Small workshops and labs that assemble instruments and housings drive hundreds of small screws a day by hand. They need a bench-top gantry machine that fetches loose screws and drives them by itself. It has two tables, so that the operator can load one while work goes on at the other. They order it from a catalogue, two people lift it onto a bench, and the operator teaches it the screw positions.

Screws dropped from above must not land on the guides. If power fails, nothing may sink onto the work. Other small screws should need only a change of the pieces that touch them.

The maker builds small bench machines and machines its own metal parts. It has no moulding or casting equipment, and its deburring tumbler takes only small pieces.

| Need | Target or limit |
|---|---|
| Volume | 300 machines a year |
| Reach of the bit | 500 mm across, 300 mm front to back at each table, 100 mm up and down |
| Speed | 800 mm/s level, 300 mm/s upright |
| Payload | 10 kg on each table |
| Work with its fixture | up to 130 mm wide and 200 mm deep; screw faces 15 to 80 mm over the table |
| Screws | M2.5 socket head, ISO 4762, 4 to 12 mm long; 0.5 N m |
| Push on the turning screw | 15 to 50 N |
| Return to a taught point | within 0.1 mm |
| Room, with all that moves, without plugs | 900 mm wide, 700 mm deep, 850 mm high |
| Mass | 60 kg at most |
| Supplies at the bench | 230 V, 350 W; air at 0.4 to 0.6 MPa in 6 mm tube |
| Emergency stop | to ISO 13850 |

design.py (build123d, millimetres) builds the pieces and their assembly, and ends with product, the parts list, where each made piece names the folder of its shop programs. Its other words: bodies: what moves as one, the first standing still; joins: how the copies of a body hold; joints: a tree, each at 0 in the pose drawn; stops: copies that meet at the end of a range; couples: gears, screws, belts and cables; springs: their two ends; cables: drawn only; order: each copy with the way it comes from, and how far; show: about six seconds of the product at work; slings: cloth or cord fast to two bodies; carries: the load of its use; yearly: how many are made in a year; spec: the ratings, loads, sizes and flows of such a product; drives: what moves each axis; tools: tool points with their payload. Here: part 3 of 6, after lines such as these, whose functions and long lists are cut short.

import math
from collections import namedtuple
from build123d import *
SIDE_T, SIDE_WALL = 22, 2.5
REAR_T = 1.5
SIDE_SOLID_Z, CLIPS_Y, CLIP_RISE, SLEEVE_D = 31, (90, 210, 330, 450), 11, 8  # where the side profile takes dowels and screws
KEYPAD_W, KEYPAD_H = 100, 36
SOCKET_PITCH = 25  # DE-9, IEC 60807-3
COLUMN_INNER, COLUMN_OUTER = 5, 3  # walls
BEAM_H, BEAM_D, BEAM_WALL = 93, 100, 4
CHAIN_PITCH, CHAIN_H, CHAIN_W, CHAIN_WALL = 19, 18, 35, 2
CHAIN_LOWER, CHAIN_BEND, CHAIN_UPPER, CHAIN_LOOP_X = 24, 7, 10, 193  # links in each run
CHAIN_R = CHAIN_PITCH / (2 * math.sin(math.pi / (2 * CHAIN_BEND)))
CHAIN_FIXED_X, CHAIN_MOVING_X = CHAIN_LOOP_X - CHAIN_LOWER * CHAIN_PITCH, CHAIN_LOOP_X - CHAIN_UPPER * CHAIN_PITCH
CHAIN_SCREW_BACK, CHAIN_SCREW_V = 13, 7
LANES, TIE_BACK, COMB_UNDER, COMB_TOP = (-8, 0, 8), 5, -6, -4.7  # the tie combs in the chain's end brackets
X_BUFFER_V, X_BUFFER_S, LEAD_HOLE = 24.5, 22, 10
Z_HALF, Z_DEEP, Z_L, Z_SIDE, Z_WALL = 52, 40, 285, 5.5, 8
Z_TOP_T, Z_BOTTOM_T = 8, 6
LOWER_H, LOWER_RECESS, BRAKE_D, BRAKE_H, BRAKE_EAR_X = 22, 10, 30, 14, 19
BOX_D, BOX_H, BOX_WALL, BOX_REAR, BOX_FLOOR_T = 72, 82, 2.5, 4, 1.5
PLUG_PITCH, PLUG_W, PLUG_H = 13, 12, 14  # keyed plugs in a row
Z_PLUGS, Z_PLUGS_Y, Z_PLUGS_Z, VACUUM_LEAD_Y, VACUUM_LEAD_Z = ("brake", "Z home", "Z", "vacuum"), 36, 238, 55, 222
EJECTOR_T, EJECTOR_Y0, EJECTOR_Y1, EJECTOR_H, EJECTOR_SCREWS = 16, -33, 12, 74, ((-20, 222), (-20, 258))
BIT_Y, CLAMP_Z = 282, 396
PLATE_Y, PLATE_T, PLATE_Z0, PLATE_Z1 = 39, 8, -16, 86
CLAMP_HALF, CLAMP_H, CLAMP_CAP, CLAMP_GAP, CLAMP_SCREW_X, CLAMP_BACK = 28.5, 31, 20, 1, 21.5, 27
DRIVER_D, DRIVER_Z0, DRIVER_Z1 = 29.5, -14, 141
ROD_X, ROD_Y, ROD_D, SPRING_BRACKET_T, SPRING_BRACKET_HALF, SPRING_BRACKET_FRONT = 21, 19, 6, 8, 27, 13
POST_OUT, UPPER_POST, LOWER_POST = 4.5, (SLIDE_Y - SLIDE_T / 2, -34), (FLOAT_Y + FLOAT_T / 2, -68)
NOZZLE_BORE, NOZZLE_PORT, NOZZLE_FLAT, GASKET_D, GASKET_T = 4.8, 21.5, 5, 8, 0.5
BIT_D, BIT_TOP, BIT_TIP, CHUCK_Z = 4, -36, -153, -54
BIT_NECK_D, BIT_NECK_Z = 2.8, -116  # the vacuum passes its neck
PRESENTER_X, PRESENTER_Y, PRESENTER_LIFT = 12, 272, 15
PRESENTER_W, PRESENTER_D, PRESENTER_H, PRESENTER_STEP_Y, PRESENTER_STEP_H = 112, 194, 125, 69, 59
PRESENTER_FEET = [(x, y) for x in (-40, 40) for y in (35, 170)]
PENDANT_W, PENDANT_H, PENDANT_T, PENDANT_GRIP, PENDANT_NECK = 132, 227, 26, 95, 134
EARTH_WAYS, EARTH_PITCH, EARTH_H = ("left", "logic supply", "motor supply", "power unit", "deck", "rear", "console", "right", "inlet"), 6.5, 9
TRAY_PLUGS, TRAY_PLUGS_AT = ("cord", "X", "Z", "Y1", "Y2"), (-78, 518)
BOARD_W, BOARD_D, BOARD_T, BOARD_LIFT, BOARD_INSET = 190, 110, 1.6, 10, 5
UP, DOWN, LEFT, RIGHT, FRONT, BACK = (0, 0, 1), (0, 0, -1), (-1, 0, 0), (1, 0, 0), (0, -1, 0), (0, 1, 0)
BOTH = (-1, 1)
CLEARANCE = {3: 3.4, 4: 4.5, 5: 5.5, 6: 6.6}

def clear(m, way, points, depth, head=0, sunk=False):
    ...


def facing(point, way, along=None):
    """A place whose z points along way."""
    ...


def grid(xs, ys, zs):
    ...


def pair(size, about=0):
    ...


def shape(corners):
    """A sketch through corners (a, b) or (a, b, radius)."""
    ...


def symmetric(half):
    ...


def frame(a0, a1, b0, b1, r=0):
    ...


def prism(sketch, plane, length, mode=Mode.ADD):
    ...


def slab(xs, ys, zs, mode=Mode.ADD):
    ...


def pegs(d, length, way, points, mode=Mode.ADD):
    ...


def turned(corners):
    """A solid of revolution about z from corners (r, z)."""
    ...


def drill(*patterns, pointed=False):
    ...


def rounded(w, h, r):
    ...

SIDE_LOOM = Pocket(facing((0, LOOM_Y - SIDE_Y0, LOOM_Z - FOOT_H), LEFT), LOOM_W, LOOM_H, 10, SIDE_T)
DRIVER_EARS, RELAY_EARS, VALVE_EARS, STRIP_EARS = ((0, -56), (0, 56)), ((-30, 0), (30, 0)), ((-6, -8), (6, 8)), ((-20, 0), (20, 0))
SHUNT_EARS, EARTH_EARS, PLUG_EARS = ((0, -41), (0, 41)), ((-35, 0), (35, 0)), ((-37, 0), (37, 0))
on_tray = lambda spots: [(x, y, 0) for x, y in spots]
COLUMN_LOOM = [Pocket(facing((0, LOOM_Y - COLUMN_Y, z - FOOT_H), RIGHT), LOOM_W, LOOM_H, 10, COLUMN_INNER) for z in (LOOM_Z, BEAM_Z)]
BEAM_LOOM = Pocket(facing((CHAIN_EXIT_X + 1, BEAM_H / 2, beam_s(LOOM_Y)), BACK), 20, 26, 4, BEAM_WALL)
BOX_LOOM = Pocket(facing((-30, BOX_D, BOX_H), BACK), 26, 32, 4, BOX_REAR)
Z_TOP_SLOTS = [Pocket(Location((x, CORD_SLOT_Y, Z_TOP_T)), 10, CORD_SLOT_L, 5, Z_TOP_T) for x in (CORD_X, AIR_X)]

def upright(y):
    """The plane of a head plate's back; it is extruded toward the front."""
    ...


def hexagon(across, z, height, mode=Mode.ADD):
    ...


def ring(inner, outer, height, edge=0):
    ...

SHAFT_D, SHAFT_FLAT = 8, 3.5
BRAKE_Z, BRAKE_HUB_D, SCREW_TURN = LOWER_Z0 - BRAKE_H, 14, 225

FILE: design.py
def make_brake_body():
    with BuildPart() as brake:
        pegs(BRAKE_D, BRAKE_H, UP, [(0, 0, 0)])
        prism(rounded(2 * BRAKE_EAR_X + 8, 10, 5), Plane.XY.offset(BRAKE_H), -3)
        pegs(BRAKE_HUB_D + 0.4, BRAKE_H - 3, UP, [(0, 0, 1.5)], Mode.SUBTRACT)
        pegs(SHAFT_D + 2, BRAKE_H, UP, [(0, 0, 0)], Mode.SUBTRACT)
        pegs(3.4, BRAKE_H, UP, grid(pair(BRAKE_EAR_X), [0], [0]), Mode.SUBTRACT)
    return brake.part


def make_brake_hub():
    with BuildPart() as hub:
        add(ring(SHAFT_D, BRAKE_HUB_D, BRAKE_H - 3.4))
        slab(pair(3), (SHAFT_FLAT, SHAFT_D / 2 + 0.5), (0, BRAKE_H - 3.4))
    return hub.part


def chain_pins():
    turns = [-math.pi / 2 + k * math.pi / CHAIN_BEND for k in range(1, CHAIN_BEND)]
    return [*[(CHAIN_FIXED_X + k * CHAIN_PITCH, 0) for k in range(CHAIN_LOWER + 1)],
            *[(CHAIN_LOOP_X + CHAIN_R * math.cos(a), CHAIN_R + CHAIN_R * math.sin(a)) for a in turns],
            *[(CHAIN_LOOP_X - k * CHAIN_PITCH, 2 * CHAIN_R) for k in range(CHAIN_UPPER + 1)]]


def make_drag_chain():
    """Closed links; the open bracket at each end has a comb of T-headed teeth that the lines are tied to."""
    pins, r = chain_pins(), CHAIN_H / 2
    links = [Location(((a[0] + b[0]) / 2, (a[1] + b[1]) / 2, 0), math.degrees(math.atan2(b[1] - a[1], b[0] - a[0]))) for a, b in zip(pins, pins[1:])]
    with BuildSketch() as cheek:
        with Locations(*links):
            Rectangle(CHAIN_PITCH, CHAIN_H)
        with Locations(*pins[CHAIN_LOWER:CHAIN_LOWER + CHAIN_BEND + 1]):
            Circle(r - 0.1)
        add([shape([(x, z - r), (x, z + r), (x - 7, z + r), (x - CHAIN_PITCH, z - 3), (x - CHAIN_PITCH, z - r)]) for x, z in (pins[0], pins[-1])])
    with BuildSketch() as marks:
        with Locations(*pins[1:-1]):
            Circle(r - 1)
            Circle(r - 2.2, mode=Mode.SUBTRACT)
            Circle(2.2)
    with BuildSketch() as lids:
        with Locations(*links):
            with Locations((0, CHAIN_WALL / 2 - r)):
                Rectangle(CHAIN_PITCH - 1, CHAIN_WALL)
            with Locations((0, r - CHAIN_WALL / 2)):
                Rectangle(CHAIN_PITCH - 5, CHAIN_WALL)
        add([shape(frame(x - CHAIN_PITCH, x - 1, z - r, z - r + CHAIN_WALL)) for x, z in (pins[0], pins[-1])])
    with BuildPart() as chain:
        prism(cheek.sketch, upright(3 - CHAIN_W / 2), 3)
        prism(marks.sketch, upright(0.8 - CHAIN_W / 2), 0.8, Mode.SUBTRACT)
        mirror(about=Plane.XZ)
        prism(lids.sketch, upright(CHAIN_W / 2 - 3), CHAIN_W - 6)
        pegs(4.5, CHAIN_WALL, UP, [(x - CHAIN_SCREW_BACK, y, z - r) for x, z in (pins[0], pins[-1]) for y in pair(CHAIN_SCREW_V)], Mode.SUBTRACT)
        for x, z in (pins[0], pins[-1]):
            slab((x - 3, x - 1), pair(CHAIN_W / 2 - 3), (z - r, z + COMB_TOP))
            for lane in LANES:
                slab((x - TIE_BACK - 3, x - 1), pair(2.5, lane), (z + COMB_UNDER, z + COMB_TOP))
                slab((x - TIE_BACK - 3, x - TIE_BACK - 2), pair(3.6, lane), (z + COMB_UNDER, z + COMB_TOP))
    return chain.part


def make_cable_tie():
    """Round a tooth of the comb, one thick line and one thin one."""
    high, middle = -COMB_TOP - COMB_UNDER, (COMB_UNDER - COMB_TOP) / 2
    with BuildPart() as tie:
        section = Plane.YZ.shift_origin((0, 0, middle)).offset(-1.25)
        prism(rounded(7.6, high + 1.6, 1.3), section, 2.5)
        slab(pair(1.75), pair(2), (middle + high / 2, middle + high / 2 + 3))
        prism(rounded(6, high, 0.5), section, 2.5, Mode.SUBTRACT)
    return tie.part


DRIVER_SECTIONS = ((46, 29.5, 29.5, 14.6), (62, 30.5, 31, 14), (85, 32, 33, 12), (110, 33, 34, 10), (DRIVER_Z1 - 3, 33, 34, 10), (DRIVER_Z1, 29, 30, 9))  # z, width, depth, corner
LEVER_Z0, LEVER_PIVOT, LEVER_Z1, GLAND_H = 54, 85, 108, 12


def make_screwdriver_shell():
    with BuildPart() as shell:
        add(turned([(0, DRIVER_Z0), (DRIVER_D / 2 - 2, DRIVER_Z0), (DRIVER_D / 2, DRIVER_Z0 + 2), (DRIVER_D / 2, DRIVER_SECTIONS[0][0]), (0, DRIVER_SECTIONS[0][0])]))
        loft([Plane.XY.offset(z) * rounded(w, d, r) for z, w, d, r in DRIVER_SECTIONS], ruled=True)
        slab(pair(5), (-30, -14.5), (LEVER_Z0 - 1, LEVER_Z1 + 1), Mode.SUBTRACT)  # the lever's bed
        with PolarLocations(DRIVER_D / 2 + 0.4, 12, start_angle=15):
            with Locations((0, 0, 38.5)):
                Cylinder(0.9, 11, mode=Mode.SUBTRACT)  # grip flutes
        pegs(4, 4, LEFT, [(17.5, 0, 92), (17.5, 0, 128), (16.5, 0, -7)], Mode.SUBTRACT)  # the shell's screws
    return shell.part


def make_screwdriver_lever():
    with BuildPart() as lever:
        prism(shape([(-14.5, LEVER_Z0), (-14.5, LEVER_Z1), (-19, LEVER_Z1, 1), (-21.5, LEVER_PIVOT), (-23, LEVER_Z0, 2)]), Plane.YZ.offset(-4.5), 9)
        pegs(15, 5.5, FRONT, [(0, -17.5, LEVER_PIVOT)])
        pegs(7, 2, BACK, [(0, -23, LEVER_PIVOT)], Mode.SUBTRACT)
    return lever.part


CHUCK_D, NOSE_END, BIT_FLAT, BIT_FLAT_L, DETENT_Z = 12, -44, 0.5, 5, BIT_TOP - 10
DETENT = [(BIT_D / 2 - 0.4, DETENT_Z), (BIT_D / 2 + 0.4, DETENT_Z - 1.2), (BIT_D / 2 + 0.4, DETENT_Z + 1.2)]


def make_screwdriver_nose():
    """The torque nut."""
    with BuildPart() as nose:
        add(turned([(CHUCK_D / 2 + 0.1, NOSE_END), (10, NOSE_END), (11, NOSE_END + 1), (11, -24), (10, -23), (10, -18), (12.5, -17), (12.5, DRIVER_Z0), (0, DRIVER_Z0), (0, -19.9), (CHUCK_D / 2 + 0.1, -19.9)]))
        with PolarLocations(11.3, 12):
            with Locations((0, 0, -34)):
                Cylinder(1, 22, mode=Mode.SUBTRACT)
    return nose.part


def make_screwdriver_plug():
    """The cord's plug, with the hanging ring."""
    with BuildPart() as plug:
        add(turned([(0, DRIVER_Z1), (9, DRIVER_Z1), (9, DRIVER_Z1 + GLAND_H - 3), (6.5, DRIVER_Z1 + GLAND_H), (0, DRIVER_Z1 + GLAND_H)]))
        with Locations(facing((0, -9.5, DRIVER_Z1 + 6.5), FRONT)):
            Torus(5.2, 1)
    return plug.part


def make_screwdriver_spindle():
    """Its chuck drives the bit by the half-moon end and holds it by a detent."""
    with BuildPart() as spindle:
        add(turned([(BIT_D / 2, CHUCK_Z), (CHUCK_D / 2 - 1, CHUCK_Z), (CHUCK_D / 2, CHUCK_Z + 1), (CHUCK_D / 2, -20), (0, -20), (0, BIT_TOP), (BIT_D / 2, BIT_TOP)]))
        slab(pair(BIT_D / 2 + 0.5), (BIT_FLAT, BIT_D / 2 + 0.5), (BIT_TOP - BIT_FLAT_L, BIT_TOP))
        add(turned(DETENT))
    return spindle.part


def make_bit():
    with BuildPart() as bit:
        add(turned([(0, BIT_TOP), (BIT_D / 2, BIT_TOP), (BIT_D / 2, BIT_NECK_Z), (BIT_NECK_D / 2, BIT_NECK_Z - 2), (BIT_NECK_D / 2, BIT_TIP + 8), (0, BIT_TIP + 8)]))
        hexagon(2, BIT_TIP, 8)
        slab(pair(BIT_D), (BIT_FLAT, BIT_D), (BIT_TOP - BIT_FLAT_L, BIT_TOP), Mode.SUBTRACT)
        add(turned(DETENT), mode=Mode.SUBTRACT)
    return bit.part


ROD_L = PLATE_Z1 - CLAMP_H


def make_float_rod():
    """A shoulder screw to ISO 7379; z = 0 is its shoulder."""
    with BuildPart() as rod:
        add(turned([(0, -9), (2, -9), (2.5, -8.5), (2.5, 0), (ROD_D / 2, 0), (ROD_D / 2, ROD_L), (5, ROD_L), (5, ROD_L + 4), (4.5, ROD_L + 4.5), (0, ROD_L + 4.5)]))
        hexagon(3, ROD_L + 4.5, -2.5, Mode.SUBTRACT)
    return rod.part


def make_spring_post():
    return turned([(0, -4.5), (1.5, -4.5), (1.5, 0), (2.4, 0), (2.4, 1.2), (1.2, 1.2), (1.2, 2 * POST_OUT - 1.2), (2.2, 2 * POST_OUT - 1.2), (2.2, 2 * POST_OUT), (0, 2 * POST_OUT)])


ELBOW_AXIS, ELBOW_UP, ELBOW_THREAD = 15, 13, 2.5


def make_nozzle_elbow():
    """z = 0 is its gasket's face; the tube comes in along x."""
    with BuildPart() as elbow:
        pegs(5, ELBOW_THREAD, DOWN, [(0, 0, 0)])
        pegs(GASKET_D, GASKET_T, UP, [(0, 0, 0)])
        hexagon(8, GASKET_T, 3.5)
        pegs(9, ELBOW_AXIS - 4, UP, [(0, 0, 4)])
        pegs(11, ELBOW_UP + 6, RIGHT, [(-6, 0, ELBOW_AXIS)])
        pegs(6, 11, LEFT, [(ELBOW_UP, 0, ELBOW_AXIS)], Mode.SUBTRACT)
        pegs(2.5, ELBOW_AXIS + ELBOW_THREAD, UP, [(0, 0, -ELBOW_THREAD)], Mode.SUBTRACT)
        pegs(3, 4, RIGHT, [(-1.5, 0, ELBOW_AXIS)], Mode.SUBTRACT)
    return elbow.part


EJECTOR_X, EJECTOR_PORT_Z, EJECTOR_HEAD, FITTING_L = -Z_HALF - EJECTOR_T / 2, Z_L - 13, (-64, 0), 15


def make_ejector_body():
    with BuildPart() as body:
        slab(pair(EJECTOR_T / 2, EJECTOR_X), (EJECTOR_Y0, EJECTOR_Y1), (Z_L - EJECTOR_H, Z_L))
        chamfer(body.edges().filter_by(Axis.Z), 0.6)
        drill(clear(4, LEFT, [(-Z_HALF - EJECTOR_T, y, z) for y, z in EJECTOR_SCREWS], EJECTOR_T, 1))
        pegs(3.5, 3, BACK, [(EJECTOR_X + 2, EJECTOR_Y0, EJECTOR_PORT_Z - 15)], Mode.SUBTRACT)
    return body.part


def make_ejector_head():
    with BuildPart() as head:
        hexagon(20, 0, 22)
    return head.part


def make_ejector_silencer():
    with BuildPart() as silencer:
        add(turned([(0, 0), (6, 0), (6, 8), (7, 8), (7, 11), (6, 11), (6, 19), (4, 21), (0, 21)]))
        with PolarLocations(6, 8):
            with Locations((0, 0, 4.5), (0, 0, 16)):
                Box(2, 1.6, 6, mode=Mode.SUBTRACT)  # flutes
    return silencer.part


def make_ejector_fitting():
    with BuildPart() as fitting:
        hexagon(13, 0, 5)
        pegs(12, FITTING_L - 4, UP, [(0, 0, 0)])
    return fitting.part


def make_ejector_collar():
    return ring(6, 12, 4, 0.8)


FILTER_L = 56


def make_filter_bowl():
    return turned(frame(0, 8, *pair(15)))


def make_filter_end():
    return turned([(0, 15), (9, 15), (9, 16), (8.2, 16), (8.2, 17.2), (9, 17.2), (9, 21), (6, 24), (6, FILTER_L / 2), (3, FILTER_L / 2), (3, 18), (0, 18)])


def make_keypad():
    """A membrane panel; its board lies behind the console's window."""
    keys = [(2, 6), (26, 7), (15, 2), (1, -2.5), (27, -2.5), (14, -8), (39, 2), (39, -8), (-40, -8), (-29.5, -8), (-19, -8)]
    with BuildPart() as pad:
        prism(rounded(KEYPAD_W, KEYPAD_H, 3), Plane.XY, 0.8)
        slab(pair(KEYPAD_W / 2 - 8), pair(KEYPAD_H / 2 - 8), (-12, 0))
        for x, y in keys:
            prism(rounded(8.5, 6.5, 2), Plane((x, y, 0.8)), 0.6)
        slab(pair(15, -28), pair(5.5, 6.5), (0, 1), Mode.SUBTRACT)
    return pad.part


def make_keypad_display():
    with BuildPart() as display:
        slab(pair(15, -28), pair(5.5, 6.5), (0, 0.9))
    return display.part


def make_stop_collar():
    return ring(16.2, 38, 0.5)


def make_buzzer():
    with BuildPart() as buzzer:
        add(turned([(0, -32), (7, -32), (7, -14), (8, -14), (8, 0), (9.75, 0), (9.75, 7), (8, 10), (0, 10)]))
        with PolarLocations(4.5, 4, start_angle=45):
            with Locations((0, 0, 9.5)):
                Box(4, 1.5, 1, mode=Mode.SUBTRACT)
    return buzzer.part


def make_buzzer_nut():
    with BuildPart() as nut:
        hexagon(19, 0, 4)
        pegs(16, 4, UP, [(0, 0, 0)], Mode.SUBTRACT)
    return nut.part


DE9_PINS = [(2.77 * k, 1.4) for k in range(-2, 3)] + [(2.77 * (k + 0.5), -1.4) for k in range(-2, 2)]


def d_shell(grow=0):
    return shape(symmetric([(7.2 + grow, -4 - grow, 2), (8.7 + grow, 4 + grow, 2)]))

def make_pendant_socket():
    with BuildPart() as socket:
        prism(rounded(30.8, 12.5, 1.5), Plane.XY, 0.8)
        prism(d_shell(), Plane.XY, 6)
        prism(rounded(19, 10.8, 2), Plane.XY, -10)
        pegs(3.2, 1, UP, grid(pair(SOCKET_PITCH / 2), [0], [0]), Mode.SUBTRACT)
        prism(d_shell(-0.6), Plane.XY.offset(6), -3, Mode.SUBTRACT)
    return socket.part


def make_socket_insert():
    with BuildPart() as insert:
        prism(d_shell(-0.6), Plane.XY.offset(3), 3)
        pegs(1, 2, DOWN, [(x, y, 6) for x, y in DE9_PINS], Mode.SUBTRACT)
    return insert.part


def make_lead_plug():
    """A DE-9 plug in its moulded hood, lying on z = 0; the lead leaves along y."""
    with BuildPart() as plug:
        prism(shape(symmetric([(16, 0, 1), (16, 18, 4), (6, 32, 3), (4.5, 42)])), Plane.XY, 15)
        chamfer(plug.faces().filter_by(Plane.XY).edges(), 0.8)
    return plug.part


def make_lead_shell():
    with BuildPart() as shell:
        prism(rounded(30.8, 12.5, 1.5), Plane.XZ.shift_origin((0, 0, 7.5)), 1)
        prism(d_shell(0.5), Plane.XZ.shift_origin((0, 0, 7.5)), 7)
        pegs(2.8, 6, FRONT, grid(pair(SOCKET_PITCH / 2), [0], [7.5]))
        prism(d_shell(), Plane.XZ.shift_origin((0, 0, 7.5)).offset(7), -5.5, Mode.SUBTRACT)
    return shell.part


def make_lead_insert():
    with BuildPart() as insert:
        prism(d_shell(), Plane.XZ.shift_origin((0, 0, 7.5)).offset(1.5), 1.5)
        pegs(1, 3, FRONT, [(x, -2, 7.5 + z) for x, z in DE9_PINS])
    return insert.part


PRESENTER_SKIN = 1.5
PRESENTER_HALF = PRESENTER_W / 2 - PRESENTER_SKIN
PRESENTER_OUTLINE = [(0, 0), (PRESENTER_D, 0), (PRESENTER_D, PRESENTER_H, 6), (PRESENTER_STEP_Y, PRESENTER_H, 6), (PRESENTER_STEP_Y, PRESENTER_STEP_H), (0, PRESENTER_STEP_H, 1)]
PRESENTER_SCREWS = ((85, 119), (172, 119), (81, 68), (50, 53), (10, 23), (187, 19))
PICKUP_Y, DISC_R = BIT_Y - PRESENTER_Y, 19


def make_presenter_body():
    with BuildPart() as body:
        prism(shape(PRESENTER_OUTLINE), Plane.YZ.offset(-PRESENTER_HALF), 2 * PRESENTER_HALF)
        slab(pair(14), (0, 6), (33, PRESENTER_STEP_H), Mode.SUBTRACT)  # the light barrier's window
        slab(pair(PRESENTER_HALF), (0, 0.5), (25.6, 26.4), Mode.SUBTRACT)
        slab(pair(PRESENTER_HALF - 4), (85, 165), (PRESENTER_H - 1.5, PRESENTER_H), Mode.SUBTRACT)  # the hopper's mouth
        slab(pair(5), (6, 14), (46, PRESENTER_STEP_H - 1), Mode.SUBTRACT)
        pegs(3.5, 3, BACK, grid(pair(9.5), [6], [51]), Mode.SUBTRACT)
        slab(pair(12), (4.5, 6), (34, 44))  # the barrier's bracket
        with Locations(*[facing((x, 0, 13), FRONT) for x in (-27, -2, 23)], *[facing((x, 4.5, 38), FRONT) for x in pair(8)]):
            add(turned([(0, 0), (3.5, 0), (3, 1.5), (1, 2.2), (1, 1), (0, 1)]))
        pegs(3, 6, UP, [(x, y, 0) for x, y in PRESENTER_FEET], Mode.SUBTRACT)
    return body.part


def make_presenter_side():
    vents = [(y + 10 * k, z) for y in (113, 156) for k in range(3) for z in (14, 25, 39, 63, 75, 87)]
    with BuildPart() as side:
        prism(shape(PRESENTER_OUTLINE), Plane.YZ.offset(-PRESENTER_SKIN / 2), PRESENTER_SKIN)
        pegs(4.5, 2 * PRESENTER_SKIN, RIGHT, [(-PRESENTER_SKIN, y, z) for y, z in vents], Mode.SUBTRACT)
        slab(pair(PRESENTER_SKIN), (112, 140), (PRESENTER_H - 7, PRESENTER_H), Mode.SUBTRACT)  # to lift the lid
        pegs(12, 2 * PRESENTER_SKIN, RIGHT, [(-PRESENTER_SKIN, 95, 51)], Mode.SUBTRACT)  # to set the rail's width
        slab(pair(PRESENTER_SKIN), pair(2, 12), (44, 53), Mode.SUBTRACT)
    return side.part


SENSOR_BRACKET_X, SENSOR_BRACKET_Y, SENSOR_SCREW_Z = -68.5, 72, 92


def make_presenter_bracket():
    """The slotted bracket on its left side, with the block that it holds."""
    x, y = SENSOR_BRACKET_X, SENSOR_BRACKET_Y
    with BuildPart() as bracket:
        prism(shape([(x - 9, 35), (-PRESENTER_W / 2, 35), (-PRESENTER_W / 2, 119, 4), (x - 9, 119, 6)]), upright(y + 3), 3)
        slab((-PRESENTER_W / 2 - 3, -PRESENTER_W / 2), (y, y + 16), (35, 112))
        prism(rounded(4, 18, 2), Plane.XZ.shift_origin((x, 0, 105)).offset(-y - 3), 3, Mode.SUBTRACT)
        prism(shape(frame(x - 10, x + 9, 62, 82, 2)), upright(y), 8)
    return bracket.part


def make_presenter_screw_head():
    return turned([(0, 0), (2.8, 0), (2.4, 1), (0.8, 1.3), (0.8, 0.5), (0, 0.5)])


def make_presenter_lid():
    with BuildPart() as lid:
        slab(pair(PRESENTER_HALF - 4.5), (85.5, 164.5), (PRESENTER_H - 1.5, PRESENTER_H + 0.5))
        pegs(16, 3, UP, [(32, 129, PRESENTER_H - 2)], Mode.SUBTRACT)
    return lid.part


def make_presenter_switch():
    with BuildPart() as switch:
        prism(shape([(-9, 0), (9, 0), (9, 1.5), (-2, 4.5), (-9, 1.5)]), upright(186), 12)
    return switch.part


def make_presenter_counter():
    with BuildPart() as counter:
        prism(rounded(42, 32, 2), upright(0), 1.2)
        pegs(7, 2.2, FRONT, grid((-13, -2, 13), [0], [-9]))
        pegs(4, 2.2, FRONT, [(5.5, 0, -9)])
        slab(pair(14), (-1.2, -0.4), (-1, 14), Mode.SUBTRACT)
    return counter.part


def make_presenter_display():
    with BuildPart() as display:
        slab(pair(14), (-1.1, -0.4), (-1, 14))
    return display.part


def make_presenter_escapement():
    """Notched disc, guide plates, rail and holding plate; z = 0 is the step's top."""
    centre = PICKUP_Y + DISC_R - 1
    with BuildPart() as feed:
        prism(shape(frame(-24, 24, 1, PRESENTER_STEP_Y, 4)), Plane.XY, 1)
        pegs(2 * DISC_R, 2.5, UP, [(0, centre, 0)])
        with Locations((0, centre, 1.75)):
            with PolarLocations(DISC_R - 1, 4):
                Box(3, 2.6, 1.5, mode=Mode.SUBTRACT)
        pegs(5, 4.5, UP, grid(pair(4), [centre], [0]))
        slab((-3, 3), (centre + DISC_R + 0.5, PRESENTER_STEP_Y), (0, 4))
        slab((8, 30), (PRESENTER_STEP_Y - 3, PRESENTER_STEP_Y), (0, 21))
        slab((2, 22), (PRESENTER_STEP_Y - 20, PRESENTER_STEP_Y), (0, 13))
        pegs(7, 7, FRONT, [(24, PRESENTER_STEP_Y, 16)])
        pegs(6, 17, UP, [(8, PRESENTER_STEP_Y - 15, 0), (17, PRESENTER_STEP_Y - 9, 0)])
    return feed.part


def make_presenter_sensor():
    with BuildPart() as sensor:
        slab(pair(4), pair(5), (0, 4))
    return sensor.part


SCREEN, SCREEN_Z, KEYS, KEYS_Z = (112, 64), 183, (80, 120), 69


def make_pendant_shell():
    grip, half = PENDANT_GRIP / 2, PENDANT_W / 2
    outline = shape(symmetric([(grip, 0, 10), (grip, PENDANT_NECK - 7, 16), (half, PENDANT_NECK + 5, 10), (half, PENDANT_H, 9)]))
    seam = outline - offset(outline, -0.6)
    with BuildPart() as shell:
        prism(outline, upright(PENDANT_T), PENDANT_T)
        fillet(shell.faces().filter_by(Plane.XZ).edges(), 4)
        prism(seam, upright(PENDANT_T / 2 + 0.4), 0.8, Mode.SUBTRACT)  # between its two halves
        prism(rounded(*SCREEN, 2), Plane.XZ.shift_origin((0, 0, SCREEN_Z)), -2.5, Mode.SUBTRACT)
        prism(rounded(*KEYS, 3), Plane.XZ.shift_origin((0, 0, KEYS_Z)), -1.5, Mode.SUBTRACT)
        slab((-52, -13), (0, 0.6), (217.5, 222), Mode.SUBTRACT)
        pegs(2.4, PENDANT_T - 10, BACK, grid(pair(grip), [5], range(25, 116, 8)), Mode.SUBTRACT)  # grip grooves
        prism(d_shell(), Plane.XZ.shift_origin((0, 0, 20)).offset(-PENDANT_T), 6, Mode.SUBTRACT)  # the lead's socket
    return shell.part


def make_pendant_screen():
    with BuildPart() as screen:
        prism(rounded(*SCREEN, 2), Plane.XZ.shift_origin((0, 0, SCREEN_Z)).offset(-2.5), 1)
    return screen.part


def make_pendant_keypad():
    keys = [(14 * (k - 2), 17 + 9.4 * row) for k in range(5) for row in range(7)]
    keys += [(-26, 88), (-26, 97), (-26, 106), (-9, 93), (-9, 106), (8, 88), (8, 99), (24, 93), (24, 106)]
    with BuildPart() as pad:
        prism(rounded(*KEYS, 3), Plane.XZ.shift_origin((0, 0, KEYS_Z)).offset(-1.5), 0.8)
        with BuildSketch(Plane.XZ.offset(-0.7)):
            with Locations(*keys):
                RectangleRounded(11.5, 7, 1.5)
        extrude(amount=1)
        pegs(3, 0.8, FRONT, grid((-33, -24), [0.7], [123]))  # two lamps
    return pad.part


def flanged_box(w, d, h, ears):
    """An electrical unit on its foot plate, with a row of terminals along its left side."""
    with BuildPart() as unit:
        slab(pair(w / 2), pair(d / 2), (0, 3))
        slab((12 - w / 2, w / 2), pair(d / 2 - 8), (0, h))
        slab((2 - w / 2, 12 - w / 2), pair(d / 2 - 14), (0, 18))
        with Locations(*[(x, 0, h) for x in range(round(20 - w / 2), round(w / 2 - 4), 7)]):
            Box(3, d - 36, 4, mode=Mode.SUBTRACT)
        pegs(4.5, 3, UP, on_tray(ears), Mode.SUBTRACT)
    return unit.part


UNIT_W, UNIT_D = 75.5, 120


def make_stepper_driver():
    return flanged_box(UNIT_W, UNIT_D, 34, DRIVER_EARS)


def make_screwdriver_power_unit():
    return flanged_box(UNIT_W, UNIT_D, 46, DRIVER_EARS)


SHUNT_W = 50


def make_regeneration_clamp():
    return flanged_box(SHUNT_W, 90, 28, SHUNT_EARS)


def in_row(names, name, pitch):
    """Where one of a row of terminals or plugs lies from its middle."""
    return (names.index(name) - (len(names) - 1) / 2) * pitch


def make_earth_bar():
    with BuildPart() as bar:
        slab(pair(EARTH_EARS[1][0] + 5), pair(5), (0, EARTH_H))
        pegs(CLEARANCE[4], EARTH_H, UP, on_tray(EARTH_EARS), Mode.SUBTRACT)
        pegs(4.5, 2, UP, [(in_row(EARTH_WAYS, way, EARTH_PITCH), 0, EARTH_H) for way in EARTH_WAYS])  # a screw for each conductor
    return bar.part


def plug_block(names, ears=()):
    """A row of keyed sockets along x, with their plugs in."""
    half = len(names) * PLUG_PITCH / 2
    with BuildPart() as block:
        slab(pair(half + 9 * bool(ears)), pair(PLUG_W / 2), (0, 3))
        for name in names:
            slab(pair(PLUG_PITCH / 2 - 0.5, in_row(names, name, PLUG_PITCH)), pair(PLUG_W / 2), (0, PLUG_H))
        if ears:
            pegs(CLEARANCE[3], 3, UP, on_tray(ears), Mode.SUBTRACT)
    return block.part


def make_tray_plug_block():
    return plug_block(TRAY_PLUGS, PLUG_EARS)


def make_z_plug_block():
    return plug_block(Z_PLUGS)


def make_sleeve_clip():
    """A P-clip; z = 0 is the wall, and its loop runs along x."""
    loop = [(-5, -CLIP_RISE, SLEEVE_D / 2 + 1)]
    with BuildPart() as clip:
        slab(pair(5), (-CLIP_RISE, 5), (0, 2))
        pegs(SLEEVE_D + 2, 10, RIGHT, loop)
        pegs(SLEEVE_D, 10, RIGHT, loop, Mode.SUBTRACT)
        pegs(CLEARANCE[4], 2, UP, [(0, 0, 0)], Mode.SUBTRACT)
    return clip.part


def make_stop_relay():
    with BuildPart() as relay:
        slab(pair(35), pair(17), (0, 3))
        slab(pair(24), pair(17), (0, 48))
        slab(pair(24), pair(26), (0, 20))
        pegs(4.5, 3, UP, on_tray(RELAY_EARS), Mode.SUBTRACT)
    return relay.part


VALVE_H = 18


def make_vacuum_valve():
    with BuildPart() as valve:
        slab(pair(22), pair(13.5), (0, VALVE_H))
        slab((22, 60), pair(12), (0, VALVE_H))  # coil
        for way in BOTH:
            pegs(12, 18, (0, way, 0), [(0, way * 13.5, VALVE_H / 2)])
            pegs(6, 10, (0, -way, 0), [(0, way * 31.5, VALVE_H / 2)], Mode.SUBTRACT)
        pegs(3.4, VALVE_H, UP, on_tray(VALVE_EARS), Mode.SUBTRACT)
    return valve.part


def make_terminal_strip():
    with BuildPart() as strip:
        slab(pair(29.5), pair(9.5), (0, 6))
        for k in range(6):
            slab(pair(2, 10 * k - 25), pair(9.5), (0, 15))
        pegs(3.2, 6, UP, on_tray(STRIP_EARS), Mode.SUBTRACT)
    return strip.part


def make_filter_regulator():
    """y = 0 is its back; z = 0 is the height of its ports."""
    with BuildPart() as unit:
        slab(pair(20), (0, 40), pair(16))
        pegs(28, 28, UP, [(0, 20, 16)])
        pegs(30, 50, DOWN, [(0, 20, -16)])
        pegs(8, 8, DOWN, [(0, 20, -66)])
        pegs(28, 12, BACK, [(0, 40, 0)])  # gauge
        pegs(14, 68, RIGHT, [(-34, 20, 0)])
        for way in BOTH:
            pegs(6, 10, (-way, 0, 0), [(34 * way, 20, 0)], Mode.SUBTRACT)
        pegs(4, 10, BACK, grid(pair(12), [0], [0]), Mode.SUBTRACT)
    return unit.part


def make_air_grommet():
    return turned([(4, -2), (8, -2), (8, 0), (6, 0), (6, REAR_T), (8, REAR_T), (8, REAR_T + 2), (4, REAR_T + 2)])


GROMMET_TIGHT = 0.25  # a side


def make_lead_grommet():
    """z = 0 is the face of the wall that it is pushed into."""
    r = LEAD_HOLE / 2 + GROMMET_TIGHT
    return turned([(3.5, -7), (r - 0.5, -7), (r, -6.5), (r, 0), (r + 1.2, 0), (r + 1.2, 1.5), (4, 1.5), (3.5, 1)])


def edge_grommet(way, depth, notch=False):
    """Lines a cable way from its face, z = 0; in a notch, only the half toward +y."""
    w, h, r = way.w, way.h, way.r
    with BuildPart() as liner:
        prism(rounded(w + 2 * GROMMET_TIGHT, h + 2 * GROMMET_TIGHT, r + GROMMET_TIGHT), Plane.XY, -depth)
        prism(rounded(w + 3, h + 3, r + 1.5), Plane.XY, 1)
        prism(rounded(w - 2, h - 2, r - 1), Plane.XY.offset(1), -depth - 1, Mode.SUBTRACT)
        if notch:
            slab(pair(w), (-h, 0), (-depth, 1), Mode.SUBTRACT)
    return liner.part


def make_loom_grommet():
    return edge_grommet(SIDE_LOOM, SIDE_T + COLUMN_INNER)


def make_column_grommet():
    return edge_grommet(COLUMN_LOOM[1], COLUMN_INNER)


def make_beam_grommet():
    return edge_grommet(BEAM_LOOM, BEAM_WALL)


def make_box_grommet():
    return edge_grommet(BOX_LOOM, BOX_REAR, notch=True)


def make_cap_grommet():
    return edge_grommet(Z_TOP_SLOTS[0], Z_TOP_T)


def make_board_standoff():
    with BuildPart() as standoff:
        hexagon(5.5, 0, BOARD_LIFT)
        pegs(3, 5, DOWN, [(0, 0, 0)])
        pegs(3, 6, DOWN, [(0, 0, BOARD_LIFT)], Mode.SUBTRACT)
    return standoff.part


# NEMA stepper motor 23, 56 x 56, D shaft 8, 1.2 N m
STEPPER_NEMA_S = 56.4  # side of the square flange
STEPPER_NEMA_L = 56  # body length behind the flange's face
STEPPER_NEMA_P = 47.14  # pitch of the four screw holes
STEPPER_NEMA_HOLE = 5.1  # screw hole: thread's diameter (NEMA 8 to 17, tapped) or through hole (23, 34)
STEPPER_NEMA_DEEP = 5  # depth of the screw hole
STEPPER_NEMA_PILOT = 38.1  # centring boss's diameter
STEPPER_NEMA_PH = 1.6  # centring boss's height
STEPPER_NEMA_D = 8  # shaft diameter
STEPPER_NEMA_SL = 21  # shaft's length from the flange's face
STEPPER_NEMA_FLAT = 7.5  # from the flat, or the keyway's floor, to the shaft's far side; equal to D if round
STEPPER_NEMA_CUT = 8  # width of the flat or keyway
STEPPER_NEMA_CL = 15  # length of the flat or keyway from the shaft's end
STEPPER_NEMA_FRONT = 5  # front end cap's thickness
STEPPER_NEMA_REAR = 14  # rear end cap's thickness
STEPPER_NEMA_CH = 4  # chamfer of the four corners
STEPPER_NEMA_HEAD = 4.8  # room cut in the corners for screw heads, radius; 0 if the holes are tapped
STEPPER_NEMA_WIRE = 1.5  # lead's outer diameter


def stepper_nema_helper(top, tall):
    """A length of the body behind the flange, with room for the screw heads."""
    with BuildPart() as block:
        with Locations((0, 0, top - tall / 2)):
            Box(STEPPER_NEMA_S, STEPPER_NEMA_S, tall)
        chamfer(block.edges().filter_by(Axis.Z), STEPPER_NEMA_CH)
        if STEPPER_NEMA_HEAD:
            for a in (45, 135, 225, 315):
                with Locations(Location((0, 0, 0), (0, 0, a)) * Location((STEPPER_NEMA_P * 0.7071, 0, top - tall / 2))):
                    Cylinder(STEPPER_NEMA_HEAD, tall, mode=Mode.SUBTRACT)
                    Box(STEPPER_NEMA_S, 2 * STEPPER_NEMA_HEAD, tall, align=(Align.MIN, Align.CENTER, Align.CENTER), mode=Mode.SUBTRACT)
    return block.part


def make_stepper_nema_caps():
    with BuildPart() as caps:
        with Locations((0, 0, -STEPPER_NEMA_FRONT / 2)):
            Box(STEPPER_NEMA_S, STEPPER_NEMA_S, STEPPER_NEMA_FRONT)
        chamfer(caps.edges().filter_by(Axis.Z), STEPPER_NEMA_CH)
        with Locations((0, 0, STEPPER_NEMA_PH / 2)):
            Cylinder(STEPPER_NEMA_PILOT / 2, STEPPER_NEMA_PH)
        with Locations((0, 0, STEPPER_NEMA_PH)):
            Hole(STEPPER_NEMA_D / 2 + 0.1, STEPPER_NEMA_PH + STEPPER_NEMA_FRONT - 1)
            CounterBoreHole(STEPPER_NEMA_D / 2 + 0.1, STEPPER_NEMA_D * 0.9, 0.6, STEPPER_NEMA_PH + 1)  # shallow recess in front of the bearing
        with Locations(*[(x, y, 0) for x in (-STEPPER_NEMA_P / 2, STEPPER_NEMA_P / 2) for y in (-STEPPER_NEMA_P / 2, STEPPER_NEMA_P / 2)]):
            Hole(STEPPER_NEMA_HOLE / 2, STEPPER_NEMA_DEEP)
        add(stepper_nema_helper(STEPPER_NEMA_REAR - STEPPER_NEMA_L, STEPPER_NEMA_REAR))
        with Locations((0, -STEPPER_NEMA_S / 2, STEPPER_NEMA_REAR * 0.6 - STEPPER_NEMA_L)):
            Box(4 * STEPPER_NEMA_WIRE + 1.5, 4, STEPPER_NEMA_WIRE + 1.5, mode=Mode.SUBTRACT)  # where the leads come out
        if not STEPPER_NEMA_HEAD:
            with Locations(*[(x, y, -STEPPER_NEMA_L + 0.6) for x in (-STEPPER_NEMA_P / 2, STEPPER_NEMA_P / 2) for y in (-STEPPER_NEMA_P / 2, STEPPER_NEMA_P / 2)]):
                Cylinder((STEPPER_NEMA_S - STEPPER_NEMA_P) / 4, 1.2, mode=Mode.SUBTRACT)  # the case screws' heads lie in these
    return caps.part


def make_stepper_nema_stator():
    return stepper_nema_helper(-STEPPER_NEMA_FRONT, STEPPER_NEMA_L - STEPPER_NEMA_FRONT - STEPPER_NEMA_REAR)


def make_stepper_nema_shaft():
    low = 1.2 - STEPPER_NEMA_FRONT
    with BuildPart() as shaft:
        with Locations((0, 0, (STEPPER_NEMA_SL + low) / 2)):
            Cylinder(STEPPER_NEMA_D / 2, STEPPER_NEMA_SL - low)
        chamfer(shaft.edges().group_by(Axis.Z)[-1], 0.06 * STEPPER_NEMA_D)
        if STEPPER_NEMA_FLAT < STEPPER_NEMA_D:
            with Locations((0, STEPPER_NEMA_FLAT - STEPPER_NEMA_D / 2, STEPPER_NEMA_SL - STEPPER_NEMA_CL / 2)):
                Box(STEPPER_NEMA_CUT, STEPPER_NEMA_D, STEPPER_NEMA_CL, align=(Align.CENTER, Align.MIN, Align.CENTER), mode=Mode.SUBTRACT)
    return shaft.part


def make_stepper_nema_leads():
    with BuildPart() as leads:  # the first 12 mm of about 300
        with Locations(*[Location((k * STEPPER_NEMA_WIRE * 1.05, -STEPPER_NEMA_S / 2 - 5, STEPPER_NEMA_REAR * 0.6 - STEPPER_NEMA_L), (90, 0, 0)) for k in (-1.5, -0.5, 0.5, 1.5)]):
            Cylinder(STEPPER_NEMA_WIRE / 2, 14)
    return leads.part


# panel push button 19 mm, momentary, flush, 5 A
PANEL_PUSH_BUTTON_BARREL = 19  # barrel thread, major diameter
PANEL_PUSH_BUTTON_HEAD = 22  # head diameter
PANEL_PUSH_BUTTON_HEAD_H = 2  # head height
PANEL_PUSH_BUTTON_BUTTON = 14.5  # button diameter
PANEL_PUSH_BUTTON_RAISE = 0.3  # how far the button stands above the head
PANEL_PUSH_BUTTON_TRAVEL = 2.5  # button travel
PANEL_PUSH_BUTTON_THREAD_L = 16  # threaded length behind the panel's front
PANEL_PUSH_BUTTON_DEPTH = 30  # depth behind the panel's front, without the tabs
PANEL_PUSH_BUTTON_TABS = [[-4.75, 0], [0, 0], [4.75, 0]]  # tabs' places, x and y
PANEL_PUSH_BUTTON_TAB_L = 7  # tab length
PANEL_PUSH_BUTTON_NUT = 22  # nut across flats
PANEL_PUSH_BUTTON_PANEL = 2  # panel thickness for which the nut is drawn
PANEL_PUSH_BUTTON_RING = []  # diameter of the light ring, on lit sizes


def make_panel_push_button_body():
    with BuildPart() as body:
        with Locations((0, 0, PANEL_PUSH_BUTTON_HEAD_H / 2)):
            Cylinder(PANEL_PUSH_BUTTON_HEAD / 2, PANEL_PUSH_BUTTON_HEAD_H)
        chamfer(body.edges().sort_by(Axis.Z)[-1], 0.8)
        with Locations((0, 0, -PANEL_PUSH_BUTTON_THREAD_L / 2)):
            Cylinder(PANEL_PUSH_BUTTON_BARREL / 2, PANEL_PUSH_BUTTON_THREAD_L)
        with Locations((0, 0, -PANEL_PUSH_BUTTON_DEPTH / 2)):
            Cylinder(PANEL_PUSH_BUTTON_BARREL / 2 - 1, PANEL_PUSH_BUTTON_DEPTH)  # plastic switch block
        with Locations(*[(x, y, -PANEL_PUSH_BUTTON_DEPTH - PANEL_PUSH_BUTTON_TAB_L / 2) for x, y in PANEL_PUSH_BUTTON_TABS]):
            Box(0.5, 2.2 if PANEL_PUSH_BUTTON_BARREL < 14 else 2.8, PANEL_PUSH_BUTTON_TAB_L)
        with Locations(*[Location((x, y, -PANEL_PUSH_BUTTON_DEPTH - PANEL_PUSH_BUTTON_TAB_L + 2), (0, 90, 0)) for x, y in PANEL_PUSH_BUTTON_TABS]):
            Cylinder(0.6, 1, mode=Mode.SUBTRACT)
        for ring in PANEL_PUSH_BUTTON_RING:  # light ring round the button
            with Locations((0, 0, PANEL_PUSH_BUTTON_HEAD_H)):
                Cylinder(ring / 2, 0.5, mode=Mode.SUBTRACT)
        with Locations((0, 0, PANEL_PUSH_BUTTON_HEAD_H - 2.6 - PANEL_PUSH_BUTTON_TRAVEL)):
            Cylinder(PANEL_PUSH_BUTTON_BUTTON / 2 + 0.1, 9, align=(Align.CENTER, Align.CENTER, Align.MIN), mode=Mode.SUBTRACT)
    return body.part


def make_panel_push_button_button():
    with BuildPart() as button:
        with Locations((0, 0, PANEL_PUSH_BUTTON_HEAD_H - 2.5)):
            Cylinder(PANEL_PUSH_BUTTON_BUTTON / 2, 2.5 + PANEL_PUSH_BUTTON_RAISE, align=(Align.CENTER, Align.CENTER, Align.MIN))
        fillet(button.edges().sort_by(Axis.Z)[-1], 0.25)
    return button.part


def make_panel_push_button_nut():
    with BuildPart() as nut:
        with BuildSketch(Plane.XY.offset(-PANEL_PUSH_BUTTON_PANEL)):
            RegularPolygon(PANEL_PUSH_BUTTON_NUT / 2, 6, major_radius=False)
            Circle(PANEL_PUSH_BUTTON_BARREL / 2 + 0.04, mode=Mode.SUBTRACT)
        extrude(amount=-3)
    return nut.part


# emergency stop button 16 mm, 30 mm head, twist release, 2 NC
EMERGENCY_STOP_D = 16  # threaded body in the hole
EMERGENCY_STOP_COLLAR = 20  # collar diameter
EMERGENCY_STOP_COLLAR_H = 5  # collar height
EMERGENCY_STOP_HEAD = 30  # mushroom head diameter
EMERGENCY_STOP_HEAD_H = 14  # head height
EMERGENCY_STOP_RISE = 27  # head's top above the panel, without a key
EMERGENCY_STOP_TRAVEL = 4  # travel to the latch
EMERGENCY_STOP_KEY_D = 0  # lock barrel in the head, 0 for twist release
EMERGENCY_STOP_PANEL = 2  # panel thickness that it is drawn for
EMERGENCY_STOP_MAX_PANEL = 3.5  # thickest panel
EMERGENCY_STOP_NUT = 20  # fixing ring diameter
EMERGENCY_STOP_NUT_H = 4  # fixing ring height
EMERGENCY_STOP_DEEP = 28  # depth behind the panel's front, without solder tabs
EMERGENCY_STOP_BLOCK_W = 8.8  # width of one contact block
EMERGENCY_STOP_BLOCK_L = 17.8  # length of the contact blocks
EMERGENCY_STOP_BLOCKS = 2  # contact blocks side by side
EMERGENCY_STOP_SCREW = 0  # head of a terminal screw, turned from behind (0: solder tabs)
EMERGENCY_STOP_TERM_W = 2.8  # solder tab's width (0: screw terminals)
EMERGENCY_STOP_TERM_T = 0.5  # solder tab's thickness
EMERGENCY_STOP_TERM_L = 6  # solder tab's length


def make_emergency_stop_body():
    with BuildPart() as body:
        Cylinder(EMERGENCY_STOP_COLLAR / 2, EMERGENCY_STOP_COLLAR_H, align=(Align.CENTER, Align.CENTER, Align.MIN))
        fillet(body.edges().group_by(Axis.Z)[-1], 1.2)
        Cylinder(EMERGENCY_STOP_D / 2, EMERGENCY_STOP_MAX_PANEL + EMERGENCY_STOP_NUT_H + 2, rotation=(180, 0, 0), align=(Align.CENTER, Align.CENTER, Align.MIN))
        with Locations((0, 0, EMERGENCY_STOP_COLLAR_H)):
            Cylinder(0.41 * EMERGENCY_STOP_D + 0.15, 2 * EMERGENCY_STOP_TRAVEL + 2, mode=Mode.SUBTRACT)  # the head's stem slides here
    return body.part


def make_emergency_stop_head():
    with BuildPart() as head:
        with Locations((0, 0, EMERGENCY_STOP_RISE - EMERGENCY_STOP_HEAD_H / 2)):
            Cylinder(EMERGENCY_STOP_HEAD / 2, EMERGENCY_STOP_HEAD_H)
        fillet(head.edges().group_by(Axis.Z)[-1], 0.5 * EMERGENCY_STOP_HEAD_H)
        fillet(head.edges().group_by(Axis.Z)[0], 1.5)
        with Locations((0, 0, EMERGENCY_STOP_COLLAR_H - 0.8)):
            Cylinder(0.41 * EMERGENCY_STOP_D, EMERGENCY_STOP_RISE - EMERGENCY_STOP_COLLAR_H - 2, align=(Align.CENTER, Align.CENTER, Align.MIN))
        if EMERGENCY_STOP_KEY_D:
            with Locations((0, 0, EMERGENCY_STOP_RISE - 1)):
                Cylinder(EMERGENCY_STOP_KEY_D / 2, 5, align=(Align.CENTER, Align.CENTER, Align.MIN))
            with Locations((0, 0, EMERGENCY_STOP_RISE + 4)):
                Box(2, 0.55 * EMERGENCY_STOP_KEY_D, 6, mode=Mode.SUBTRACT)  # keyway
        else:
            with BuildSketch(Plane.XY.offset(EMERGENCY_STOP_RISE)):  # arrows that show the way to turn
                for a in (0, 120, 240):
                    SlotArc(CenterArc((0, 0), 0.19 * EMERGENCY_STOP_HEAD, a, 60), 0.035 * EMERGENCY_STOP_HEAD)
                    with Locations(Location((0.19 * EMERGENCY_STOP_HEAD * math.cos(math.radians(a)), 0.19 * EMERGENCY_STOP_HEAD * math.sin(math.radians(a)), 0), (0, 0, a + 30))):
                        RegularPolygon(0.07 * EMERGENCY_STOP_HEAD, 3)
            extrude(amount=-0.7, mode=Mode.SUBTRACT)
    return head.part


def make_emergency_stop_nut():
    with BuildPart() as nut:
        with Locations((0, 0, -EMERGENCY_STOP_PANEL - EMERGENCY_STOP_NUT_H / 2)):
            Cylinder(EMERGENCY_STOP_NUT / 2, EMERGENCY_STOP_NUT_H)
            with PolarLocations(EMERGENCY_STOP_NUT / 2, 12):
                Cylinder(0.05 * EMERGENCY_STOP_NUT, EMERGENCY_STOP_NUT_H, mode=Mode.SUBTRACT)
            Cylinder(EMERGENCY_STOP_D / 2, EMERGENCY_STOP_NUT_H, mode=Mode.SUBTRACT)
    return nut.part


def make_emergency_stop_contacts():
    top = -EMERGENCY_STOP_MAX_PANEL - EMERGENCY_STOP_NUT_H - 2
    with BuildPart() as contacts:
        with Locations((0, 0, top - 3)):
            Box(EMERGENCY_STOP_COLLAR, EMERGENCY_STOP_COLLAR, 6)  # coupling on the body's end
        fillet(contacts.edges().filter_by(Axis.Z), 2)
        with Locations((0, 0, (top - 6 - EMERGENCY_STOP_DEEP) / 2)):
            with GridLocations(EMERGENCY_STOP_BLOCK_W, 0, EMERGENCY_STOP_BLOCKS, 1):
                Box(EMERGENCY_STOP_BLOCK_W - 0.3, EMERGENCY_STOP_BLOCK_L, EMERGENCY_STOP_DEEP + top - 6)
        if EMERGENCY_STOP_SCREW:
            with GridLocations(EMERGENCY_STOP_BLOCK_W, EMERGENCY_STOP_BLOCK_L, EMERGENCY_STOP_BLOCKS, 2):
                with Locations((0, 0, 8 - EMERGENCY_STOP_DEEP)):
                    Box(4.5, 12, 4.5, mode=Mode.SUBTRACT)  # the wire goes in at the block's end
            with GridLocations(EMERGENCY_STOP_BLOCK_W, EMERGENCY_STOP_BLOCK_L - 10, EMERGENCY_STOP_BLOCKS, 2):
                with Locations((0, 0, -EMERGENCY_STOP_DEEP)):
                    Cylinder(EMERGENCY_STOP_SCREW / 2 + 0.5, 6, mode=Mode.SUBTRACT)
                with Locations((0, 0, 2.2 - EMERGENCY_STOP_DEEP)):
                    Cylinder(EMERGENCY_STOP_SCREW / 2, 2.4)  # terminal screw, sunk
                with Locations((0, 0, 1 - EMERGENCY_STOP_DEEP)):
                    Box(EMERGENCY_STOP_SCREW, 1, 1.6, mode=Mode.SUBTRACT)
        else:
            with Locations((0, 0, -EMERGENCY_STOP_DEEP - EMERGENCY_STOP_TERM_L / 2)):
                with GridLocations(EMERGENCY_STOP_BLOCK_W, EMERGENCY_STOP_BLOCK_L - 1.6 * EMERGENCY_STOP_TERM_W, EMERGENCY_STOP_BLOCKS, 2):
                    Box(EMERGENCY_STOP_TERM_W, EMERGENCY_STOP_TERM_T, EMERGENCY_STOP_TERM_L)
    return contacts.part


# lit rocker switch 31 x 25, cut-out 28.5 x 22, 2-pole, 16 A, 230 V
LIT_ROCKER_SWITCH_L = 31  # rim length, in front of the panel
LIT_ROCKER_SWITCH_W = 25  # rim width
LIT_ROCKER_SWITCH_RIM = 2.2  # rim thickness
LIT_ROCKER_SWITCH_CUT_L = 28.5  # cut-out length
LIT_ROCKER_SWITCH_CUT_W = 22  # cut-out width
LIT_ROCKER_SWITCH_PANEL_MIN = 0.8  # thinnest panel
LIT_ROCKER_SWITCH_PANEL_MAX = 3  # thickest panel
LIT_ROCKER_SWITCH_DEPTH = 17  # body depth behind the panel's front, without the tabs
LIT_ROCKER_SWITCH_TILT = 8  # tilt of the rocker to either side
LIT_ROCKER_SWITCH_TAB_W = 6.3  # width of the push-on tabs
LIT_ROCKER_SWITCH_TAB_L = 9  # length of the tabs
LIT_ROCKER_SWITCH_TABS = [[0, -5.5], [0, 5.5], [10, -5.5], [10, 5.5]]  # tabs' places, x and y


def make_lit_rocker_switch_housing():
    with BuildPart() as housing:
        with Locations((0, 0, LIT_ROCKER_SWITCH_RIM / 2)):
            Box(LIT_ROCKER_SWITCH_L, LIT_ROCKER_SWITCH_W, LIT_ROCKER_SWITCH_RIM)
        fillet(housing.edges().filter_by(Axis.Z), 1)
        chamfer(housing.faces().sort_by(Axis.Z)[-1].edges(), 0.5)
        with Locations((0, 0, -LIT_ROCKER_SWITCH_DEPTH / 2)):
            Box(LIT_ROCKER_SWITCH_CUT_L - 0.3, LIT_ROCKER_SWITCH_CUT_W - 0.3, LIT_ROCKER_SWITCH_DEPTH)
        with BuildSketch(Plane.XZ):  # snap wedges at both ends; their slopes take every panel thickness
            end = LIT_ROCKER_SWITCH_CUT_L / 2
            Polygon((end - 0.2, -LIT_ROCKER_SWITCH_PANEL_MIN), (end + 0.1, -LIT_ROCKER_SWITCH_PANEL_MIN), (end + 0.6, -LIT_ROCKER_SWITCH_PANEL_MAX), (end - 0.2, -LIT_ROCKER_SWITCH_DEPTH * 0.65), align=None)
            mirror(about=Plane.YZ)
        extrude(amount=LIT_ROCKER_SWITCH_CUT_W * 0.22, both=True)
        with Locations((0, 0, -2.5 - LIT_ROCKER_SWITCH_L / 10)):  # well for the rocker
            Box(LIT_ROCKER_SWITCH_CUT_L - 2.3, LIT_ROCKER_SWITCH_CUT_W - 1.7, LIT_ROCKER_SWITCH_L, align=(Align.CENTER, Align.CENTER, Align.MIN), mode=Mode.SUBTRACT)
        with Locations(Location((0, 0, LIT_ROCKER_SWITCH_RIM / 2), (90, 0, 0))):
            Cylinder(0.65, LIT_ROCKER_SWITCH_CUT_W - 0.8, mode=Mode.SUBTRACT)  # the rocker's pivots snap in here
        with Locations(*[(x, y, -LIT_ROCKER_SWITCH_DEPTH - LIT_ROCKER_SWITCH_TAB_L / 2) for x, y in LIT_ROCKER_SWITCH_TABS]):
            Box(0.8, LIT_ROCKER_SWITCH_TAB_W, LIT_ROCKER_SWITCH_TAB_L)
        with Locations(*[Location((x, y, -LIT_ROCKER_SWITCH_DEPTH - LIT_ROCKER_SWITCH_TAB_L * 0.6), (0, 90, 0)) for x, y in LIT_ROCKER_SWITCH_TABS]):
            Cylinder(LIT_ROCKER_SWITCH_TAB_W / 7, 2, mode=Mode.SUBTRACT)
    return housing.part


def make_lit_rocker_switch_rocker():
    r, slope = LIT_ROCKER_SWITCH_CUT_L / 2 - 1.3, math.tan(math.radians(LIT_ROCKER_SWITCH_TILT))
    top = LIT_ROCKER_SWITCH_RIM / 2 + 0.3  # height of the V's bottom above the pivot
    with BuildPart() as level:
        with BuildSketch(Plane.XZ):
            Circle(r)
            Polygon((0, top), (r, top + r * slope), (r, -2), (-r, -2), (-r, top + r * slope), align=None, mode=Mode.INTERSECT)
        extrude(amount=LIT_ROCKER_SWITCH_CUT_W / 2 - 1, both=True)
        with Locations(Location((0, 0, 0), (90, 0, 0))):
            Cylinder(0.6, LIT_ROCKER_SWITCH_CUT_W - 0.9)
        with BuildSketch(Plane(Location((0.55 * r, 0, top + 0.55 * r * slope), (0, -LIT_ROCKER_SWITCH_TILT, 0)))):
            Rectangle(r * 0.4, 0.6)  # I: on
        extrude(amount=-0.2, mode=Mode.SUBTRACT)
        with BuildSketch(Plane(Location((-0.55 * r, 0, top + 0.55 * r * slope), (0, LIT_ROCKER_SWITCH_TILT, 0)))):
            Circle(r * 0.2)  # O: off
            Circle(r * 0.2 - 0.5, mode=Mode.SUBTRACT)
        extrude(amount=-0.2, mode=Mode.SUBTRACT)
    with BuildPart() as rocker:
        with Locations(Location((0, 0, LIT_ROCKER_SWITCH_RIM / 2), (0, -LIT_ROCKER_SWITCH_TILT, 0))):
            add(level.part)
    return rocker.part


# IEC appliance inlet C14, 10 A, with fuse, screwed, 4.8 mm tabs
IEC_INLET_W = 50  # overall width
IEC_INLET_H = 36  # overall height
IEC_INLET_CORE = 31  # width of the flange without its screw lugs
IEC_INLET_T = 3  # flange thickness
IEC_INLET_CUT_W = 27.5  # cut-out width
IEC_INLET_CUT_H = 32  # cut-out height
IEC_INLET_CUT_R = 2  # largest corner radius of the cut-out
IEC_INLET_SCREWS = [-20, 20]  # screws from the middle, along x; none if it snaps in
IEC_INLET_SCREW = 3.4  # screw hole, countersunk for M3
IEC_INLET_CLIPS = []  # sides with a snap, -1 and 1; none if it is screwed
IEC_INLET_PANEL = 5  # panel thickness (snap-in: exact, screwed: the most)
IEC_INLET_INLET_Y = 5  # middle of the inlet above the middle of the cut-out
IEC_INLET_FUSE_Y = [-10.2]  # middle of the fuse drawer; none without a fuse
IEC_INLET_BEHIND = 24  # depth of the body behind the panel's outside
IEC_INLET_TAB = 4.8  # tab width, 0.8 thick
IEC_INLET_TAB_L = 8  # tab length


def make_iec_inlet_inlet():
    floor = IEC_INLET_T - 16.5  # the pins stand on it
    with BuildPart() as inlet:
        with BuildSketch():
            RectangleRounded(IEC_INLET_CORE, IEC_INLET_H, 2)
            for x in IEC_INLET_SCREWS:
                with Locations((x, 0)):
                    Circle(IEC_INLET_W / 2 - abs(x))
            make_hull()
        extrude(amount=IEC_INLET_T)
        with BuildSketch():
            RectangleRounded(IEC_INLET_CUT_W - 0.4, IEC_INLET_CUT_H - 0.4, IEC_INLET_CUT_R + 0.3)
        extrude(amount=-IEC_INLET_BEHIND)
        with BuildSketch(Plane.XY.offset(IEC_INLET_T)):
            with Locations((0, IEC_INLET_INLET_Y)):
                Polygon((-12.3, -8.3), (12.3, -8.3), (12.3, 3.3), (7.3, 8.3), (-7.3, 8.3), (-12.3, 3.3), align=None)
        extrude(amount=-16.5, mode=Mode.SUBTRACT)
        with Locations((-7, IEC_INLET_INLET_Y - 2, floor - 0.5), (7, IEC_INLET_INLET_Y - 2, floor - 0.5), (0, IEC_INLET_INLET_Y + 2, floor - 0.5)):
            Box(2, 4, 15.5, align=(Align.CENTER, Align.CENTER, Align.MIN))
        with Locations((-7, IEC_INLET_INLET_Y - 2, -IEC_INLET_BEHIND), (7, IEC_INLET_INLET_Y - 2, -IEC_INLET_BEHIND), (0, IEC_INLET_INLET_Y + 2, -IEC_INLET_BEHIND)):
            Box(0.8, IEC_INLET_TAB, 2 * IEC_INLET_TAB_L)
        for x in IEC_INLET_SCREWS:
            with Locations((x, 0, IEC_INLET_T)):
                CounterSinkHole(IEC_INLET_SCREW / 2, 3.2)
        for side in IEC_INLET_CLIPS:  # snaps that spring out behind the panel
            with BuildSketch(Plane.XZ):
                Polygon((side * (IEC_INLET_CUT_W / 2 - 0.5), -IEC_INLET_PANEL - 0.1), (side * (IEC_INLET_CUT_W / 2 + 1), -IEC_INLET_PANEL - 0.1), (side * (IEC_INLET_CUT_W / 2 - 0.5), -IEC_INLET_PANEL - 7), align=None)
            extrude(amount=4, both=True)
        for y in IEC_INLET_FUSE_Y:
            with BuildSketch(Plane.XY.offset(IEC_INLET_T)):
                with Locations((0, y)):
                    Rectangle(24, 8)
                    Rectangle(23, 7, mode=Mode.SUBTRACT)
                with Locations((0, y + 3)):
                    Rectangle(7, 2)  # notch to pull the drawer out
            extrude(amount=-1.5, mode=Mode.SUBTRACT)
    return inlet.part


# enclosed power supply 48 V 350 W, 7.3 A, 215 x 115 x 30
MOTOR_SUPPLY_L = 215  # length
MOTOR_SUPPLY_W = 115  # width
MOTOR_SUPPLY_H = 30  # height
MOTOR_SUPPLY_HOLES = [[-75.0, -25.0], [-75.0, 25.0], [75.0, -25.0], [75.0, 25.0]]  # threaded holes in the base, x and y
MOTOR_SUPPLY_THREAD = 4  # their thread
MOTOR_SUPPLY_SCREW_IN = 4  # how deep a screw may enter the base
MOTOR_SUPPLY_ENDS = 9  # screw terminals
MOTOR_SUPPLY_PITCH = 9.5  # terminals, centre to centre
MOTOR_SUPPLY_STEP = 17  # length of the terminals' end
MOTOR_SUPPLY_VENTS = [14, 12]  # ventilation holes along and across
MOTOR_SUPPLY_VENT_X = 26.5  # middle of the ventilation holes
MOTOR_SUPPLY_FAN = [60]  # fan diameter; none if it cools by itself
